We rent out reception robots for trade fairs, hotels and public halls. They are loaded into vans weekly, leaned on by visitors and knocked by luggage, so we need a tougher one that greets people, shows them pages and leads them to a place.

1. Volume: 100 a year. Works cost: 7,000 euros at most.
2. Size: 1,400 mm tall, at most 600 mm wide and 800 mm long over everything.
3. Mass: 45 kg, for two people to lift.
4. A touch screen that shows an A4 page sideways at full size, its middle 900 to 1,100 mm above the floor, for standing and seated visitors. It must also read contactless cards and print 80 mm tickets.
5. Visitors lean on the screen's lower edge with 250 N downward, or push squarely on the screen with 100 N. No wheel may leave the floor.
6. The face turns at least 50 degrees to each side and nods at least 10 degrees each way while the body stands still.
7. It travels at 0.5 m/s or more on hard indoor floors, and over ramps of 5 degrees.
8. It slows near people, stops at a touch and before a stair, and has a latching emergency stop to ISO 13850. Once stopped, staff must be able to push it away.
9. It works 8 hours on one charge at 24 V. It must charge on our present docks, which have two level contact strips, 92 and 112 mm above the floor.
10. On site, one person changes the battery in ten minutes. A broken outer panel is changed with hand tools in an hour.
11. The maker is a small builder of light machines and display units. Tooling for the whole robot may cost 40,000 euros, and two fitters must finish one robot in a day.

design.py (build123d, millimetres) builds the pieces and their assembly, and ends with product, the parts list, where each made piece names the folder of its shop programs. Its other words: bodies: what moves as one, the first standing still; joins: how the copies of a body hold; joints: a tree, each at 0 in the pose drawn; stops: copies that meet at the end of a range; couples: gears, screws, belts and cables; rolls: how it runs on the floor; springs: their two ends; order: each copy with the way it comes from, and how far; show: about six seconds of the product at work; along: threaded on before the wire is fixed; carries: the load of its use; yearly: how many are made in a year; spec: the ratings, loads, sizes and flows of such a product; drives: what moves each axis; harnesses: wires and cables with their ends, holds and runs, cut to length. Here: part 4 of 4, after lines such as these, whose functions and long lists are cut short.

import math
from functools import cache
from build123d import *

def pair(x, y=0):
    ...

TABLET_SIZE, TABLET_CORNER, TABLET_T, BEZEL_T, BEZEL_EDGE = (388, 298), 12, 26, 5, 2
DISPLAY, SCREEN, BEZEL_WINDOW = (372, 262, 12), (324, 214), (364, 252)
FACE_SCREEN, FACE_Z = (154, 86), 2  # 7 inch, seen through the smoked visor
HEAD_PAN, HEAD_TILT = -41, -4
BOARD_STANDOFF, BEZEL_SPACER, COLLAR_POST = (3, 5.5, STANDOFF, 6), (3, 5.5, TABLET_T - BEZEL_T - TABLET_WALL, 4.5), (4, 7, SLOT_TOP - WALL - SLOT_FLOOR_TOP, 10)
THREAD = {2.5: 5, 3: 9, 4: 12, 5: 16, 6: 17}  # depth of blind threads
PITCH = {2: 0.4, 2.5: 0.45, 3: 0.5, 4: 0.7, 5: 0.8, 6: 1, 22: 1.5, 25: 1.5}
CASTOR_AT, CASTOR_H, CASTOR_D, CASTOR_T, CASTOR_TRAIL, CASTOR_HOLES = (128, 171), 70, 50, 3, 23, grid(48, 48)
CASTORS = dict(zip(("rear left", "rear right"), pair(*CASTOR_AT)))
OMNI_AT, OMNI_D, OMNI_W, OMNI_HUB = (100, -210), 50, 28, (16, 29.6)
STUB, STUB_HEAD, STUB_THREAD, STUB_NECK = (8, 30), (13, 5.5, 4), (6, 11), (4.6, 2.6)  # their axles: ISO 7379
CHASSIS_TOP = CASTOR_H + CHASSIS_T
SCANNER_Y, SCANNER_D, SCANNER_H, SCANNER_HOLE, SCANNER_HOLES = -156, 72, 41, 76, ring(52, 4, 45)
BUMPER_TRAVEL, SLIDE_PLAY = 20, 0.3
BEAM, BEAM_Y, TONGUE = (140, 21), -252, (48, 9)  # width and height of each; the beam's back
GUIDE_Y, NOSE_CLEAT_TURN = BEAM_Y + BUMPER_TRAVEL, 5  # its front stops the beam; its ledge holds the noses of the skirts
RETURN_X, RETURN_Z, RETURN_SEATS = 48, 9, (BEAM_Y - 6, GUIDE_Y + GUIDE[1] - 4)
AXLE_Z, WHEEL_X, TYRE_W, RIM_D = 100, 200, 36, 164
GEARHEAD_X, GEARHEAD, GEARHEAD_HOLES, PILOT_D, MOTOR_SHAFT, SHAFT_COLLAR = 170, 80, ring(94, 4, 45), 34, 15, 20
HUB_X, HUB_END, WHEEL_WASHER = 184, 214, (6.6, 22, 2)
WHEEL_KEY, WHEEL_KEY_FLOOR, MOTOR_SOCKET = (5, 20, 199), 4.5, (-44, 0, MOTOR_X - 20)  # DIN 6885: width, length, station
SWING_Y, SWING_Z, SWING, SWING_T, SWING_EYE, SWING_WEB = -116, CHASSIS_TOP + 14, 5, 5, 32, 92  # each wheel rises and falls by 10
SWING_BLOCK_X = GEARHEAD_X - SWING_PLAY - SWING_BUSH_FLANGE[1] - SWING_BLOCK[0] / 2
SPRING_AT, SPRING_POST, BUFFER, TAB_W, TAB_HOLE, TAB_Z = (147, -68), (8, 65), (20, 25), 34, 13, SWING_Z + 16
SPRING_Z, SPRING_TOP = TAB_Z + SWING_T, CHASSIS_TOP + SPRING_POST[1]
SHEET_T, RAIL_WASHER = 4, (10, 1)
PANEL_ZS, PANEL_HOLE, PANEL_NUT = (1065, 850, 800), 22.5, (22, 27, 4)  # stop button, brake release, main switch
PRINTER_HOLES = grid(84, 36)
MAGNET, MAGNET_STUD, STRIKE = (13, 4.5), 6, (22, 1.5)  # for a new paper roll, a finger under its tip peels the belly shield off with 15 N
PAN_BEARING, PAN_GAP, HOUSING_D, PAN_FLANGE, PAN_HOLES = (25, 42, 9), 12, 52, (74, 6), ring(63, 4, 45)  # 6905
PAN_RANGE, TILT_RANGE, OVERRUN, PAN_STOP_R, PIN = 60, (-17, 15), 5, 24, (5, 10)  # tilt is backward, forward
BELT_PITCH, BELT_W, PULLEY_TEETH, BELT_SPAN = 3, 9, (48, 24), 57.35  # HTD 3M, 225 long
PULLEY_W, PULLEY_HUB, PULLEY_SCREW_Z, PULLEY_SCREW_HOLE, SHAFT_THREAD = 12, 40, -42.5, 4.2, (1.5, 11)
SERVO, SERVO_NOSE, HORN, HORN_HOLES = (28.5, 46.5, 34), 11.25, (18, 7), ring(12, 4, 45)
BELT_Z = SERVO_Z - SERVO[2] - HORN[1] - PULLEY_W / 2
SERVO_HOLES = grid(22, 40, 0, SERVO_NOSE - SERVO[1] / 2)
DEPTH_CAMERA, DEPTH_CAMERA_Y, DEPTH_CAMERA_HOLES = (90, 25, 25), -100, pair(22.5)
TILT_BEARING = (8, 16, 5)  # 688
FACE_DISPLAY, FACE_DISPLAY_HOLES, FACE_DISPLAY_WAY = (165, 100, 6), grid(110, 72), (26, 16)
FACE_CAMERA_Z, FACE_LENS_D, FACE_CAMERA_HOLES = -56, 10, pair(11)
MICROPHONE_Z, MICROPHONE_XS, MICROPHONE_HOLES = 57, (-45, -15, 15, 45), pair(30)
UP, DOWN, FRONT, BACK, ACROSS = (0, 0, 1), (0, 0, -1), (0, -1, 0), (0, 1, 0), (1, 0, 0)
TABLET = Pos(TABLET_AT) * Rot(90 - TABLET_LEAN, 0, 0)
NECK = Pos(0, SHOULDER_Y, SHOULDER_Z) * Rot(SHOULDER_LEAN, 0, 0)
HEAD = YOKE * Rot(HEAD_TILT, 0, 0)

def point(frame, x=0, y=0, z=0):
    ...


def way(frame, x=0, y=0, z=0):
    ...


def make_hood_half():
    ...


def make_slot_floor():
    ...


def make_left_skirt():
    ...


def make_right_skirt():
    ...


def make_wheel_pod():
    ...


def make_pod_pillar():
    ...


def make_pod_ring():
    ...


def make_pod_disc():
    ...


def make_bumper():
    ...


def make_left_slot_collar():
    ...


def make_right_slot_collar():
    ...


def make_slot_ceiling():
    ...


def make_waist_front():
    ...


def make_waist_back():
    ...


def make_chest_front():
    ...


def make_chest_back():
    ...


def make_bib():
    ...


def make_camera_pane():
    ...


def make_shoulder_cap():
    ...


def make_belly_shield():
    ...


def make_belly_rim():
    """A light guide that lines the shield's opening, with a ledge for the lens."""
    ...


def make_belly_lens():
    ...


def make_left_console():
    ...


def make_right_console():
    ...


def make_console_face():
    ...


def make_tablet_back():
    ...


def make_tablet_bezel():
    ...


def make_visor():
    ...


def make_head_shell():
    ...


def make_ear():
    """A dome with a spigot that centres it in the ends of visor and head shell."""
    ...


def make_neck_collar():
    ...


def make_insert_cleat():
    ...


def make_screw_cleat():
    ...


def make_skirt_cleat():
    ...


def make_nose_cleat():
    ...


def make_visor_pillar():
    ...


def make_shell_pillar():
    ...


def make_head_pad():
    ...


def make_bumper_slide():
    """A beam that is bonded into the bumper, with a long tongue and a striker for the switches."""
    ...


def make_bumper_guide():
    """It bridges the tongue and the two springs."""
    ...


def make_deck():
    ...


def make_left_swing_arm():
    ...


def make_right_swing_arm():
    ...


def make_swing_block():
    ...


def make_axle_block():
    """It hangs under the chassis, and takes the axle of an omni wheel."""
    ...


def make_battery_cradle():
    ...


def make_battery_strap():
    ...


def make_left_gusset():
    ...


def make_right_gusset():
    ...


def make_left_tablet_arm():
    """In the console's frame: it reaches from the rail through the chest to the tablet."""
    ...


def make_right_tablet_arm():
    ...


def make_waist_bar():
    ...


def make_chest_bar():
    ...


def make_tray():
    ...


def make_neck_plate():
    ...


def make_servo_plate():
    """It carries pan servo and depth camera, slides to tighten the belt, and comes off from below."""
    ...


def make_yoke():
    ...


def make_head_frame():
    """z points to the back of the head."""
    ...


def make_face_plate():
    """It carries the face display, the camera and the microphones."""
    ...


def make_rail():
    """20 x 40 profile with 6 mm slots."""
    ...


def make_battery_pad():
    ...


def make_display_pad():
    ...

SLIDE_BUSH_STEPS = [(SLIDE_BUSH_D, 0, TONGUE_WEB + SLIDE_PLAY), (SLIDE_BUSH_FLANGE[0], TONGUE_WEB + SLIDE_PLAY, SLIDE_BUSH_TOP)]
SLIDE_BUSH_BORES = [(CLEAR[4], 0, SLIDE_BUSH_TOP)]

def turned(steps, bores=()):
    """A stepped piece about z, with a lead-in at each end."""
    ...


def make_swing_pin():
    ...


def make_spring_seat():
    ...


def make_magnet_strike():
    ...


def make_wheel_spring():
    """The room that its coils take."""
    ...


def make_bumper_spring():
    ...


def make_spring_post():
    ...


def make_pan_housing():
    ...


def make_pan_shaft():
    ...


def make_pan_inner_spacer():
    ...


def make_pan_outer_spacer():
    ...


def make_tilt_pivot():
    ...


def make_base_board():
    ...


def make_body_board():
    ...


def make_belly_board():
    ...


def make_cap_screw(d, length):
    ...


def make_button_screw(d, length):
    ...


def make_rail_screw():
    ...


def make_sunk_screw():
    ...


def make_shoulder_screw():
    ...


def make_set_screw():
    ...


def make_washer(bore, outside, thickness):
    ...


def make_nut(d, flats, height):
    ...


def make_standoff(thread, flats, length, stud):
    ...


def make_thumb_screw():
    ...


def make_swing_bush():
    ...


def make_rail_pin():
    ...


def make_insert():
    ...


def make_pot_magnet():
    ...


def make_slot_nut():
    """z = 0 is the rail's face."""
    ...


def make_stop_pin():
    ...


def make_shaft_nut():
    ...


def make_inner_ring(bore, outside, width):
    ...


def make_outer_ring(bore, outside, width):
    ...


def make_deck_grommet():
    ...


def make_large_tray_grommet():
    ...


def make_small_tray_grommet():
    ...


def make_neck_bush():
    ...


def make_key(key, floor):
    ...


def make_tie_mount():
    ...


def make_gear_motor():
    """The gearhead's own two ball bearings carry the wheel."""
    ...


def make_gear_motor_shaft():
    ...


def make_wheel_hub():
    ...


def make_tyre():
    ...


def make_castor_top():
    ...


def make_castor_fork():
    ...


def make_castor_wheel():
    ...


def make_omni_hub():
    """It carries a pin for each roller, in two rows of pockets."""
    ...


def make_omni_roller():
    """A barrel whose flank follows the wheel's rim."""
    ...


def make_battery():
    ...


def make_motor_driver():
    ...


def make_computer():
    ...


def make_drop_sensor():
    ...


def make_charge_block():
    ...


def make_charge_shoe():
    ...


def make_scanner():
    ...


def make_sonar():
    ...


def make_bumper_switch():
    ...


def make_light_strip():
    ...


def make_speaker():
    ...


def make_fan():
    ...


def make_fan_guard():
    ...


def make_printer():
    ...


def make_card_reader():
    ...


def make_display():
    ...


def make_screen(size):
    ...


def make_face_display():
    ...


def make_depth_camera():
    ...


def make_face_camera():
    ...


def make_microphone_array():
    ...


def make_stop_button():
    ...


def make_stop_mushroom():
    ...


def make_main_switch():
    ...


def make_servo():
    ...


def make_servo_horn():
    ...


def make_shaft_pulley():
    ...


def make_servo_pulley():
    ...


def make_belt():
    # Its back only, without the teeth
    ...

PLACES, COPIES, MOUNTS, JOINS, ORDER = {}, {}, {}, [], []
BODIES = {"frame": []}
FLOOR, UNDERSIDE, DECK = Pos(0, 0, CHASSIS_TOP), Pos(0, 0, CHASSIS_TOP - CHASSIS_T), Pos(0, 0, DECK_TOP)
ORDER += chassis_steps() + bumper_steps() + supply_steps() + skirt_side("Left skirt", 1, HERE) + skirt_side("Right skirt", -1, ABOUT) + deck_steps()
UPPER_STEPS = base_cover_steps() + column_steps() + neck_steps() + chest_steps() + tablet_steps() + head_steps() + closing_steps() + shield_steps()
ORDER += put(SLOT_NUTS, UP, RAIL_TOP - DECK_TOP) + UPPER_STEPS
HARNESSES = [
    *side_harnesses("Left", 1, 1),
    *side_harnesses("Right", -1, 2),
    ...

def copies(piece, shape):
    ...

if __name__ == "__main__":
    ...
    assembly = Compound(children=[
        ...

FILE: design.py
        *copies("Charge block", make_charge_block()),  # Charge block
        *copies("Charge shoe", make_charge_shoe()),  # Charge shoe
        *copies("Castor top", make_castor_top()),  # Castor top
        *copies("Castor fork", make_castor_fork()),  # Castor fork
        *copies("Castor wheel", make_castor_wheel()),  # Castor wheel
        *copies("Axle block", make_axle_block()),  # Axle block
        *copies("Omni hub", make_omni_hub()),  # Omni hub
        *copies("Omni roller", make_omni_roller()),  # Omni roller
        *copies("Shoulder screw", make_shoulder_screw()),  # Shoulder screw
        *copies("Swing block", make_swing_block()),  # Swing block
        *copies("Swing bush", make_swing_bush()),  # Swing bush
        *copies("Swing pin", make_swing_pin()),  # Swing pin
        *copies("Left swing arm", make_left_swing_arm()),  # Left swing arm
        *copies("Right swing arm", make_right_swing_arm()),  # Right swing arm
        *copies("Spring post", make_spring_post()),  # Spring post
        *copies("Buffer", make_washer(SPRING_POST[0] - 0.2, *BUFFER)),  # Buffer
        *copies("Wheel spring", make_wheel_spring()),  # Wheel spring
        *copies("Spring seat", make_spring_seat()),  # Spring seat
        *copies("Gear motor shaft", make_gear_motor_shaft()),  # Gear motor shaft
        *copies("Gear motor", make_gear_motor()),  # Gear motor
        *copies("Wheel key", make_key(WHEEL_KEY, WHEEL_KEY_FLOOR)),  # Wheel key
        *copies("Wheel hub", make_wheel_hub()),  # Wheel hub
        *copies("Tyre", make_tyre()),  # Tyre
        *copies("Wheel washer", make_washer(*WHEEL_WASHER)),  # Wheel washer
        *copies("Tie mount", make_tie_mount()),  # Tie mount
        *copies("Battery cradle", make_battery_cradle()),  # Battery cradle
        *copies("Battery", make_battery()),  # Battery
        *copies("Battery strap", make_battery_strap()),  # Battery strap
        *copies("Battery pad", make_battery_pad()),  # Battery pad
        *copies("Motor driver", make_motor_driver()),  # Motor driver
        *copies("Standoff", make_standoff(*BOARD_STANDOFF)),  # Standoff
        *copies("Base board", make_base_board()),  # Base board
        *copies("Left skirt", make_left_skirt()),  # Left skirt
        *copies("Wheel pod", make_wheel_pod()),  # Wheel pod
        *copies("Pod ring", make_pod_ring()),  # Pod ring
        *copies("Pod disc", make_pod_disc()),  # Pod disc
        *copies("Pod pillar", make_pod_pillar()),  # Pod pillar
        *copies("Thumb screw", make_thumb_screw()),  # Thumb screw
        *copies("Skirt cleat", make_skirt_cleat()),  # Skirt cleat
        *copies("Nose cleat", make_nose_cleat()),  # Nose cleat
        *copies("Insert", make_insert()),  # Insert
        *copies("Ultrasonic sensor", make_sonar()),  # Ultrasonic sensor
        *copies("Drop sensor", make_drop_sensor()),  # Drop sensor
        *copies("Bumper switch", make_bumper_switch()),  # Bumper switch
        *copies("Light strip", make_light_strip()),  # Light strip
        *copies("Right skirt", make_right_skirt()),  # Right skirt
        *copies("Deck", make_deck()),  # Deck
        *copies("Rail", make_rail()),  # Rail
        *copies("Laser scanner", make_scanner()),  # Laser scanner
        *copies("Deck grommet", make_deck_grommet()),  # Deck grommet
        *copies("Left gusset", make_left_gusset()),  # Left gusset
        *copies("Right gusset", make_right_gusset()),  # Right gusset
        *copies("Slot nut", make_slot_nut()),  # Slot nut
        *copies("Rail screw", make_rail_screw()),  # Rail screw
        *copies("Rail pin", make_rail_pin()),  # Rail pin
        *copies("Bumper", make_bumper()),  # Bumper
        *copies("Bumper slide", make_bumper_slide()),  # Bumper slide
        *copies("Bumper guide", make_bumper_guide()),  # Bumper guide
        *copies("Bumper spring", make_bumper_spring()),  # Bumper spring
        *copies("Slide bush", turned(SLIDE_BUSH_STEPS, SLIDE_BUSH_BORES)),  # Slide bush
        *copies("Slot floor", make_slot_floor()),  # Slot floor
        *copies("Collar post", make_standoff(*COLLAR_POST)),  # Collar post
        *copies("Left slot collar", make_left_slot_collar()),  # Left slot collar
        *copies("Right slot collar", make_right_slot_collar()),  # Right slot collar
        *copies("Slot ceiling", make_slot_ceiling()),  # Slot ceiling
        *copies("Waist bar", make_waist_bar()),  # Waist bar
        *copies("Chest bar", make_chest_bar()),  # Chest bar
        *copies("Left tablet arm", make_left_tablet_arm()),  # Left tablet arm
        *copies("Right tablet arm", make_right_tablet_arm()),  # Right tablet arm
        *copies("Tray", make_tray()),  # Tray
        *copies("Large tray grommet", make_large_tray_grommet()),  # Large tray grommet
        *copies("Small tray grommet", make_small_tray_grommet()),  # Small tray grommet
        *copies("Computer", make_computer()),  # Computer
        *copies("Loudspeaker", make_speaker()),  # Loudspeaker
        *copies("Fan", make_fan()),  # Fan
        *copies("Fan guard", make_fan_guard()),  # Fan guard
        *copies("Body board", make_body_board()),  # Body board
        *copies("Pan housing", make_pan_housing()),  # Pan housing
        *copies("Pan shaft", make_pan_shaft()),  # Pan shaft
        *copies("Pan bearing outer ring", make_outer_ring(*PAN_BEARING)),  # Pan bearing outer ring
        *copies("Pan bearing inner ring", make_inner_ring(*PAN_BEARING)),  # Pan bearing inner ring
        *copies("Pan outer spacer", make_pan_outer_spacer()),  # Pan outer spacer
        *copies("Pan inner spacer", make_pan_inner_spacer()),  # Pan inner spacer
        *copies("Neck plate", make_neck_plate()),  # Neck plate
        *copies("Stop pin", make_stop_pin()),  # Stop pin
        *copies("Shaft pulley", make_shaft_pulley()),  # Shaft pulley
        *copies("Shaft nut", make_shaft_nut()),  # Shaft nut
        *copies("Set screw", make_set_screw()),  # Set screw
        *copies("Servo plate", make_servo_plate()),  # Servo plate
        *copies("Servo", make_servo()),  # Servo
        *copies("Servo horn", make_servo_horn()),  # Servo horn
        *copies("Servo pulley", make_servo_pulley()),  # Servo pulley
        *copies("Depth camera", make_depth_camera()),  # Depth camera
        *copies("Belt", make_belt()),  # Belt
        *copies("Chest front", make_chest_front()),  # Chest front
        *copies("Insert cleat", make_insert_cleat()),  # Insert cleat
        *copies("Ticket printer", make_printer()),  # Ticket printer
        *copies("Belly board", make_belly_board()),  # Belly board
        *copies("Nut M3", make_nut(3, 5.5, 2.4)),  # Nut M3
        *copies("Bib", make_bib()),  # Bib
        *copies("Camera pane", make_camera_pane()),  # Camera pane
        *copies("Shoulder cap", make_shoulder_cap()),  # Shoulder cap
        *copies("Neck collar", make_neck_collar()),  # Neck collar
        *copies("Left console", make_left_console()),  # Left console
        *copies("Right console", make_right_console()),  # Right console
        *copies("Console face", make_console_face()),  # Console face
        *copies("Card reader", make_card_reader()),  # Card reader
        *copies("Tablet back", make_tablet_back()),  # Tablet back
        *copies("Display pad", make_display_pad()),  # Display pad
        *copies("Bezel spacer", make_standoff(*BEZEL_SPACER)),  # Bezel spacer
        *copies("Touch display", make_display()),  # Touch display
        *copies("Screen", make_screen(SCREEN)),  # Screen
        *copies("Tablet bezel", make_tablet_bezel()),  # Tablet bezel
        *copies("Head shell", make_head_shell()),  # Head shell
        *copies("Head pad", make_head_pad()),  # Head pad
        *copies("Shell pillar", make_shell_pillar()),  # Shell pillar
        *copies("Yoke", make_yoke()),  # Yoke
        *copies("Tilt bearing outer ring", make_outer_ring(*TILT_BEARING)),  # Tilt bearing outer ring
        *copies("Tilt bearing inner ring", make_inner_ring(*TILT_BEARING)),  # Tilt bearing inner ring
        *copies("Tilt pivot", make_tilt_pivot()),  # Tilt pivot
        *copies("Head frame", make_head_frame()),  # Head frame
        *copies("Neck bush", make_neck_bush()),  # Neck bush
        *copies("Face plate", make_face_plate()),  # Face plate
        *copies("Face display", make_face_display()),  # Face display
        *copies("Face screen", make_screen(FACE_SCREEN)),  # Face screen
        *copies("Face camera", make_face_camera()),  # Face camera
        *copies("Microphone array", make_microphone_array()),  # Microphone array
        *copies("Visor", make_visor()),  # Visor
        *copies("Ear", make_ear()),  # Ear
        *copies("Visor pillar", make_visor_pillar()),  # Visor pillar
        *copies("Waist front", make_waist_front()),  # Waist front
        *copies("Waist back", make_waist_back()),  # Waist back
        *copies("Screw cleat", make_screw_cleat()),  # Screw cleat
        *copies("Chest back", make_chest_back()),  # Chest back
        *copies("Stop button", make_stop_button()),  # Stop button
        *copies("Stop mushroom", make_stop_mushroom()),  # Stop mushroom
        *copies("Main switch", make_main_switch()),  # Main switch
        *copies("Release button", make_main_switch()),  # Release button
        *copies("Panel nut", make_nut(*PANEL_NUT)),  # Panel nut
        *copies("Hood half", make_hood_half()),  # Hood half
        *copies("Belly shield", make_belly_shield()),  # Belly shield
        *copies("Belly rim", make_belly_rim()),  # Belly rim
        *copies("Belly lens", make_belly_lens()),  # Belly lens
        *copies("Magnet strike", make_magnet_strike()),  # Magnet strike
        *copies("Pot magnet", make_pot_magnet()),  # Pot magnet
        *copies("Button screw M3x10", make_button_screw(3, 10)),  # Button screw M3x10
        *copies("Button screw M4x10", make_button_screw(4, 10)),  # Button screw M4x10
        *copies("Button screw M4x12", make_button_screw(4, 12)),  # Button screw M4x12
        *copies("Button screw M4x8", make_button_screw(4, 8)),  # Button screw M4x8
        *copies("Button screw M6x8", make_button_screw(6, 8)),  # Button screw M6x8
        *copies("Cap screw M2.5x16", make_cap_screw(2.5, 16)),  # Cap screw M2.5x16
        *copies("Cap screw M2.5x6", make_cap_screw(2.5, 6)),  # Cap screw M2.5x6
        *copies("Cap screw M2x12", make_cap_screw(2, 12)),  # Cap screw M2x12
        *copies("Cap screw M2x6", make_cap_screw(2, 6)),  # Cap screw M2x6
        *copies("Cap screw M3x10", make_cap_screw(3, 10)),  # Cap screw M3x10
        *copies("Cap screw M3x12", make_cap_screw(3, 12)),  # Cap screw M3x12
        *copies("Cap screw M3x20", make_cap_screw(3, 20)),  # Cap screw M3x20
        *copies("Cap screw M3x6", make_cap_screw(3, 6)),  # Cap screw M3x6
        *copies("Cap screw M3x8", make_cap_screw(3, 8)),  # Cap screw M3x8
        *copies("Cap screw M4x10", make_cap_screw(4, 10)),  # Cap screw M4x10
        *copies("Cap screw M4x12", make_cap_screw(4, 12)),  # Cap screw M4x12
        *copies("Cap screw M4x20", make_cap_screw(4, 20)),  # Cap screw M4x20
        *copies("Cap screw M4x25", make_cap_screw(4, 25)),  # Cap screw M4x25
        *copies("Cap screw M4x6", make_cap_screw(4, 6)),  # Cap screw M4x6
        *copies("Cap screw M4x8", make_cap_screw(4, 8)),  # Cap screw M4x8
        *copies("Cap screw M5x16", make_cap_screw(5, 16)),  # Cap screw M5x16
        *copies("Cap screw M6x12", make_cap_screw(6, 12)),  # Cap screw M6x12
        *copies("Cap screw M6x16", make_cap_screw(6, 16)),  # Cap screw M6x16
        *copies("Countersunk screw M6x16", make_sunk_screw()),  # Countersunk screw M6x16
    ])


def made(material, finish, *pieces):
    return {piece: {"folder": piece.lower().replace(" ", "_"), "material": material, "finish": finish} for piece in pieces}


def bought(name, material, finish, grams, threads=()):
    return {"bought": name, "material": material, "finish": finish, "grams": grams, "threads": list(threads)}


def threaded(points, d, start, end, male=False):
    return [{"male": male, "d": d, "pitch": PITCH[d], "from": [x, y, start], "to": [x, y, end]} for x, y in points]


def standoff(thread, flats, length, stud, grams):
    threads = threaded(CENTRE, thread, 0, -stud, True) + threaded(CENTRE, thread, length, length - THREAD[thread])
    return bought(f"hexagon standoff M{thread} x {length}, {flats} across, male and female", "brass", "brass", grams, threads)


WHITE, BLACK, CENTRE = "#f6f6f4 plastic", "#101116 plastic", [(0, 0)]
STANDARDS = {"Cap": "ISO4762", "Button": "ISO7380", "Countersunk": "ISO10642"}
GEAR_MOTOR = "brushless wheel gear motor 24 V 60 W, 3000 rpm, 50:1 gearbox for 500 N radial load, with Hall sensors, encoder and spring brake with hand release"
BUS_SERVO = "bus servo 12 V, 212:1, 3 N m stall, 77 rpm, 12-bit absolute encoder"
CASTOR = "plate castor with a grey rubber wheel of 50, 70 high, 40 kg"
OMNI_WHEEL = "double omni wheel 50 x 28, eight polyurethane rollers on steel pins, plain bore 8, 30 kg"
DRIVE_WHEEL = "drive wheel 200 x 36, rubber on aluminium, bore 15 with keyway"
TOUCH_DISPLAY = "touch display 15 inch 3:2, USB-C, 5 V 10 W"
FACE_PANEL = "display 7 inch, 800 x 480, USB, 5 V 2.5 W"
CHARGE_CONTACT = "sprung docking contact, two poles, 48 V 10 A"
STOP_BUTTON = "one-piece mushroom stop switch for a 22 mm hole, latching, two NC contacts 30 V 3 A"
PAN_BALL_BEARING = "ball bearing 6905-2RS, 25 x 42 x 9"
PIECES = {
    **made("ABS", WHITE, "Hood half", "Slot floor", "Wheel pod", "Pod disc", "Bumper", "Slot ceiling", "Waist front", "Waist back", "Chest front", "Chest back"),
    **made("ABS", WHITE, "Left console", "Right console", "Belly shield", "Head shell", "Ear", "Insert cleat", "Screw cleat", "Skirt cleat", "Nose cleat", "Pod pillar"),
    **made("ABS", BLACK, "Head pad", "Visor pillar", "Shell pillar", "Bumper guide"),
    **made("PETG", BLACK, "Bumper slide"),
    **made("ABS", "#0d1446 plastic", "Left skirt", "Right skirt"),
    **made("ABS", BLACK, "Pod ring", "Shoulder cap", "Tablet back"),
    **made("ABS", "#a9c2dc plastic", "Left slot collar", "Right slot collar"),
    **made("ABS", "#a6a6a8 plastic", "Console face"),
    **made("PETG", "#34343a paint", "Neck collar"),
    **made("PC", "#0e1220 plastic", "Bib"),
    **made("PC", "#0e1220 clear smoked", "Visor"),
    **made("acrylic", "#1226f0 plastic", "Belly lens", "Camera pane"),
    **made("PETG", "#38c8ff plastic", "Belly rim"),
    **made("foam", "black foam", "Battery pad", "Display pad"),
    **made("mild steel S235", "zinc steel", "Chassis", "Axle block", "Left swing arm", "Right swing arm", "Deck", "Deck post", "Spring post", "Spring seat"),
    **made("mild steel S235", "zinc steel", "Left gusset", "Right gusset", "Left tablet arm", "Right tablet arm", "Neck plate", "Servo plate", "Waist bar", "Chest bar"),
    **made("steel DC01", "zinc steel", "Battery cradle", "Battery strap", "Magnet strike"),
    **made("aluminium 5052-H32", "aluminium", "Tray", "Yoke", "Head frame", "Face plate", "Tablet bezel"),
    **made("aluminium 6063-T6", "aluminium", "Rail"),
    **made("aluminium 6061-T6", "aluminium", "Swing block", "Pan housing", "Pan inner spacer", "Pan outer spacer"),
    **made("aluminium 6061-T6", "black anodised aluminium", "Pan shaft"),
    **made("stainless steel 303", "stainless steel", "Swing pin", "Tilt pivot"),
    **made("spring steel", "steel", "Wheel spring", "Bumper spring"),
    **made("FR4", "green", "Base board", "Body board", "Belly board"),
    **{piece: {"bought": f"{STANDARDS[piece.split()[0]]} {piece.split()[-1]}"} for piece in COPIES if piece.split()[0] in STANDARDS},
    "Set screw": {"bought": "ISO4026 M4x10"},
    "Nut M3": {"bought": "ISO4032 M3"},
    "Insert": {"bought": "INSERT M4x8"},
    "Stop pin": {"bought": "ISO2338 5x10"},
    **{f"Tilt bearing {race} ring": {"bought": "BEARING 688"} for race in ("inner", "outer")},
    "Pan bearing inner ring": bought(PAN_BALL_BEARING, "bearing steel 100Cr6", "steel", 15),
    "Pan bearing outer ring": bought(PAN_BALL_BEARING, "bearing steel 100Cr6", "steel", 27),
    "Standoff": standoff(*BOARD_STANDOFF, 2.5),
    "Bezel spacer": standoff(*BEZEL_SPACER, 3.5),
    "Collar post": standoff(*COLLAR_POST, 13),
    "Thumb screw": bought("knurled thumb screw DIN 464 M4 x 10", "steel", "zinc steel", 8.5, threaded(CENTRE, 4, 0, -10, True)),
    "Rail pin": bought("spring pin ISO 8752 4 x 20", "spring steel", "blackened steel", 1.2),
    "Swing bush": bought("flanged polymer plain bearing 16 x 18 x 12", "acetal (POM)", "dark grey plastic", 1.2),
    "Slide bush": bought("flanged spacer bush 8 x 4.5, flange 14", "brass", "brass", 3.2),
    "Buffer": bought("hollow rubber buffer 20 x 8 x 25, 70 Shore A", "rubber", "black rubber", 8),
    "Rail screw": bought("socket head cap screw M5 x 10 with captive washer, ISO 10644", "steel", "zinc steel", 3.6, threaded(CENTRE, 5, -RAIL_WASHER[1], -10, True)),
    "Slot nut": bought("slot nut M5 for 6 mm slot, with a spring ball that keeps its place", "steel", "zinc steel", 2, threaded(CENTRE, 5, -0.5, -5.1)),
    "Pot magnet": bought("ferrite pot magnet 13 x 4.5 with an M4 stud, 9 N on 1.5 mm steel", "steel", "zinc steel", 4.5, threaded(CENTRE, 4, 0, -MAGNET_STUD, True)),
    "Shaft nut": bought("slotted lock nut KM5, M25 x 1.5", "steel", "steel", 28, threaded(CENTRE, 25, 0, 7)),
    "Panel nut": bought("panel nut M22 x 1.5", "brass", "nickel", 8, threaded(CENTRE, 22, 0, PANEL_NUT[2])),
    "Wheel washer": bought("large washer ISO 7094 M6", "steel", "zinc steel", 5),
    "Wheel key": bought("parallel key DIN 6885 A 5 x 5 x 20", "steel", "steel", 4),
    "Gear motor": bought(GEAR_MOTOR, "aluminium", "#1c2f78 paint", 2300, threaded(GEARHEAD_HOLES, 6, GEARHEAD_X, GEARHEAD_X - THREAD[6])),
    "Gear motor shaft": bought(GEAR_MOTOR, "steel", "steel", 140, threaded(CENTRE, 6, HUB_END - 0.5, HUB_END - 0.5 - THREAD[6])),
    "Wheel hub": bought(DRIVE_WHEEL, "aluminium", "aluminium", 560),
    "Tyre": bought(DRIVE_WHEEL, "rubber", "black rubber", 430),
    "Castor top": bought(CASTOR, "steel", "zinc steel", 105),
    "Castor fork": bought(CASTOR, "steel", "zinc steel", 120),
    "Castor wheel": bought(CASTOR, "rubber", "grey", 33),
    "Omni hub": bought(OMNI_WHEEL, "acetal (POM)", BLACK, 36),
    "Omni roller": bought(OMNI_WHEEL, "rubber PU", "grey", 2.4),
    "Shoulder screw": bought("shoulder screw 8 x 30, M6, ISO 7379, 12.9, with thread lock", "alloy steel 12.9", "blackened steel", 19,
                             threaded(CENTRE, STUB_THREAD[0], -STUB_NECK[1], -STUB_THREAD[1], True)),
    "Battery": bought("lithium battery pack 24 V 30 Ah, 756 Wh, with protection board, thermistor and 20 A fuse", "ABS", "#2c7a3c plastic", 4200),
    "Motor driver": bought("brushless motor driver 24 V 10 A, RS-485, with encoder input and two torque-off inputs", "aluminium", "black paint", 180),
    "Charge block": bought(CHARGE_CONTACT, "PA6", BLACK, 55),
    "Charge shoe": bought(CHARGE_CONTACT, "brass", "nickel", 25),
    "Drop sensor": bought("infrared drop sensor 5 V 20 mA, RS-485, 14 mm nose, beam 30 degrees down", "ABS", BLACK, 8),
    "Ultrasonic sensor": bought("ultrasonic range sensor 5 V 20 mA, RS-485, two 16 mm transducers", "ABS", "#5a6088 plastic", 16),
    "Bumper switch": bought("subminiature microswitch with leads, 30 V 0.1 A", "PA6", BLACK, 2),
    "Light strip": bought("blue LED light bar 12 V 1.5 W", "PVC", "#2448ff plastic", 5),
    # The three large grommets are edging strip, cut to length and butted
    "Deck grommet": bought("grommet for an opening of 100 x 70 in 5 mm", "rubber", "black rubber", 5),
    "Large tray grommet": bought("grommet for an opening of 100 x 44 in 4 mm", "rubber", "black rubber", 3),
    "Small tray grommet": bought("grommet for an opening of 100 x 22 in 4 mm", "rubber", "black rubber", 2.5),
    "Neck bush": bought("push-in cable bush for a hole of 18", "rubber", "black rubber", 1.2),
    "Tie mount": bought("self-adhesive cable tie mount 19 x 19", "PA6", "white plastic", 1),
    "Laser scanner": bought("laser scanner 360 degrees, 25 m, USB, 5 V 2.5 W", "ABS", BLACK, 190, threaded(SCANNER_HOLES, 3, 0, THREAD[3])),
    "Computer": bought("box computer, four cores, two RS-485 ports, 24 V 25 W", "aluminium", "dark grey paint", 600),
    "Loudspeaker": bought("boxed loudspeaker 8 ohm 3 W", "ABS", BLACK, 130),
    "Fan": bought("fan 60 x 15, 12 V 1 W", "PBT-GF30", BLACK, 40),
    "Fan guard": bought("finger guard for a fan of 60", "steel", "zinc steel", 16),
    "Ticket printer": bought("thermal ticket printer 80 mm, 12 V 18 W, RS-485", "ABS", BLACK, 330, threaded(PRINTER_HOLES, 3, 0, THREAD[3])),
    "Card reader": bought("contactless card reader 5 V 0.5 W, RS-485", "ABS", "#3a363c plastic", 40),
    "Touch display": bought(TOUCH_DISPLAY, "aluminium", BLACK, 800),
    "Screen": bought(TOUCH_DISPLAY, "glass", "#cfe4f4 plastic", 170),
    "Face display": bought(FACE_PANEL, "aluminium", BLACK, 130, threaded(FACE_DISPLAY_HOLES, 3, 0, FACE_DISPLAY[2] - 1.4)),
    "Face screen": bought(FACE_PANEL, "glass", "#5f9be6 plastic", 33),
    "Depth camera": bought("depth camera, USB, 5 V 2 W", "aluminium", "dark grey paint", 72, threaded(DEPTH_CAMERA_HOLES, 3, 0, THREAD[3])),
    "Face camera": bought("camera module 2 megapixel, USB, 5 V 1 W", "ABS", "#54464e plastic", 8, threaded(FACE_CAMERA_HOLES, 2, 0, 5)),
    "Microphone array": bought("microphone array, four elements, USB, 5 V 0.5 W", "ABS", BLACK, 10, threaded(MICROPHONE_HOLES, 2, 0, 5)),
    "Stop button": bought(STOP_BUTTON, "PA6", "yellow plastic", 42, threaded(CENTRE, 22, 0, -13, True)),
    "Stop mushroom": bought(STOP_BUTTON, "PA6", "red plastic", 14),
    "Main switch": bought("latching push switch 22 mm, 30 V 3 A", "stainless steel 304", "stainless steel", 35, threaded(CENTRE, 22, 0, -13, True)),
    "Release button": bought("momentary push switch 22 mm, 30 V 3 A", "stainless steel 304", "stainless steel", 35, threaded(CENTRE, 22, 0, -13, True)),
    "Servo": bought(BUS_SERVO, "aluminium", BLACK, 76, threaded(SERVO_HOLES, 2.5, 0, -THREAD[2.5]) + threaded(SERVO_HOLES, 2.5, -SERVO[2], THREAD[2.5] - SERVO[2])),
    "Servo horn": bought(BUS_SERVO, "aluminium", "aluminium", 6, threaded(HORN_HOLES, 2.5, HORN[1], HORN[1] - THREAD[2.5])),
    # Both pulleys are stock blanks that their supplier bores and drills to order
    "Shaft pulley": bought("timing pulley HTD 3M, 48 teeth, 9 mm belt, bore 25", "aluminium", "aluminium", 55,
                           [{"male": False, "d": 4, "pitch": PITCH[4], "from": [0, PULLEY_HUB / 2, PULLEY_SCREW_Z], "to": [0, PAN_BEARING[0] / 2, PULLEY_SCREW_Z]}]),
    "Servo pulley": bought("timing pulley HTD 3M, 24 teeth, 9 mm belt, for a servo horn", "aluminium", "aluminium", 11),
    "Belt": {**bought("timing belt round-tooth 3 mm, 9 wide, endless, 225 long, 75 teeth", "rubber", "black rubber", 4.4), "flexible": True},
}


def hinge(name, on, moves, at, axis, **more):
    return {"name": name, "type": "hinge", "on": on, "moves": moves, "at": at, "axis": axis, **more}

def castor_joints(corner):
    x, y = CASTORS[corner]
    return [hinge(f"{corner} swivel", "frame", f"{corner} fork", (x, y, CASTOR_H), UP),
            hinge(f"{corner} roller", f"{corner} fork", f"{corner} roller", (x, y + CASTOR_TRAIL, CASTOR_D / 2), ACROSS)]


def omni_joints(hand, side):
    """The wheel rolls ahead on its axle, and sideways on its rollers."""
    wheel, pins = f"{hand} omni wheel", {body: PLACES[names[0]] for body, names in BODIES.items() if body.startswith(f"{hand} omni roller")}
    return [hinge(wheel, "frame", wheel, (side * OMNI_AT[0], OMNI_AT[1], OMNI_D / 2), ACROSS),
            *(hinge(roller, wheel, roller, pin.position, way(pin, z=1)) for roller, pin in pins.items())]


def wheel_joints(hand, side):
    """A wheel rises over a sill, and sinks into a dip or at the foot of a ramp."""
    return [hinge(f"{hand} springing", "frame", f"{hand} arm", (side * SWING_BLOCK_X, SWING_Y, SWING_Z), ACROSS, range=[-SWING, SWING]),
            hinge(f"{hand} wheel", f"{hand} arm", f"{hand} wheel", (side * WHEEL_X, 0, AXLE_Z), ACROSS)]


product = {
    "name": "Reception and guide robot",
    "yearly": 100,
    "pieces": PIECES,
    "bodies": BODIES,
    "joins": JOINS,  # the shaft nut and all screws in metal also have thread-locking compound
    "joints": [
        *wheel_joints("left", 1),
        *wheel_joints("right", -1),
        *omni_joints("left", 1),
        *omni_joints("right", -1),
        *(joint for corner in CASTORS for joint in castor_joints(corner)),
        {"name": "bumper", "type": "slide", "on": "frame", "moves": "bumper", "at": (0, GUIDE_Y, CHASSIS_TOP + TONGUE[1] / 2), "axis": BACK, "range": [0, BUMPER_TRAVEL]},
        hinge("pan", "frame", "neck", NECK.position, way(NECK, z=1), range=[-PAN_RANGE - HEAD_PAN, PAN_RANGE - HEAD_PAN]),
        hinge("pan servo", "frame", "pan pinion", point(NECK, 0, -BELT_SPAN, BELT_Z), way(NECK, z=1)),
        hinge("tilt", "neck", "head", HEAD.position, way(HEAD, 1), range=[limit - HEAD_TILT for limit in TILT_RANGE]),
    ],
    "stops": [*({"joint": f"{hand.lower()} springing", "at": at, "between": [f"{hand} swing arm-1", f"Buffer-{k}"]}
                for hand, first in (("Left", 1), ("Right", 3)) for k, at in enumerate((-SWING, SWING), first)),
              {"joint": "bumper", "at": 0, "between": ["Bumper slide-1", "Slide bush-1"]},
              {"joint": "bumper", "at": BUMPER_TRAVEL, "between": ["Bumper slide-1", "Bumper guide-1"]}],
    "springs": [*({"copy": f"Wheel spring-{k}", "from": ["frame", (x, y, SPRING_TOP)], "to": ["left arm" if x > 0 else "right arm", (x, y, SPRING_Z)]}
                  for k, (x, y) in enumerate(pair(*SPRING_AT), 1)),
                *({"copy": f"Bumper spring-{k}", "from": ["frame", point(FLOOR, x, RETURN_SEATS[1], RETURN_Z)], "to": ["bumper", point(FLOOR, x, RETURN_SEATS[0], RETURN_Z)]}
                  for k, x in enumerate((RETURN_X, -RETURN_X), 1))],
    "couples": [{"follows": "pan servo", "drive": "pan", "between": ["Servo pulley-1", "Shaft pulley-1"], "belt": "Belt-1"}],
    "rolls": {"along": FRONT, "wheels": [["left wheel", "Tyre-1"], ["right wheel", "Tyre-2"],
                                         *([f"{hand} omni wheel", *(names[0] for body, names in BODIES.items() if body.startswith(f"{hand} omni roller"))] for hand in ("left", "right")),
                                         *([f"{corner} roller", f"Castor wheel-{k}"] for k, corner in enumerate(CASTORS, 1))]},
    "drives": [
        # 0.19 N m x 50 x 0.75 at 60 rpm, which gives 0.63 m/s
        {"joint": "left wheel", "by": ["Gear motor-1", "Gear motor shaft-1"], "rated": 7, "peak": 14, "speed": 360, "brake": True},
        {"joint": "right wheel", "by": ["Gear motor-2", "Gear motor shaft-2"], "rated": 7, "peak": 14, "speed": 360, "brake": True},
        {"joint": "pan", "by": ["Servo-1", "Servo horn-1"], "rated": 1.4, "peak": 5, "speed": 90, "brake": False},
        {"joint": "tilt", "by": ["Servo-2", "Servo horn-2"], "rated": 0.75, "peak": 2.5, "speed": 60, "brake": False},
    ],
    "harnesses": HARNESSES,
    "order": ORDER,
    "carries": [{"on": ["Touch display-1"], "newtons": 100, "way": way(TABLET, z=-1)}],
    "show": [{"light": True, "seconds": 0.4},
             {"move": {"tilt": TILT_RANGE[1] - HEAD_TILT}, "seconds": 0.5},
             {"move": {"tilt": -HEAD_TILT, "pan": -HEAD_PAN}, "seconds": 0.7},
             {"move": {"roll": 800}, "seconds": 2},
             {"move": {"pan": PAN_RANGE - HEAD_PAN, "tilt": TILT_RANGE[0] - HEAD_TILT}, "seconds": 1},
             {"move": {"roll": 0, "pan": 0, "tilt": 0}, "seconds": 2}],
    "spec": {"size": [None, None, 1400], "volts": 24, "run_hours": 8,
             "loads": [{"on": "Tablet bezel-1", "newtons": 250, "way": DOWN, "at": point(TABLET, 0, BEZEL_EDGE - TABLET_SIZE[1] / 2)}],  # a visitor leans on its lower edge
             "grams": 45000},
}
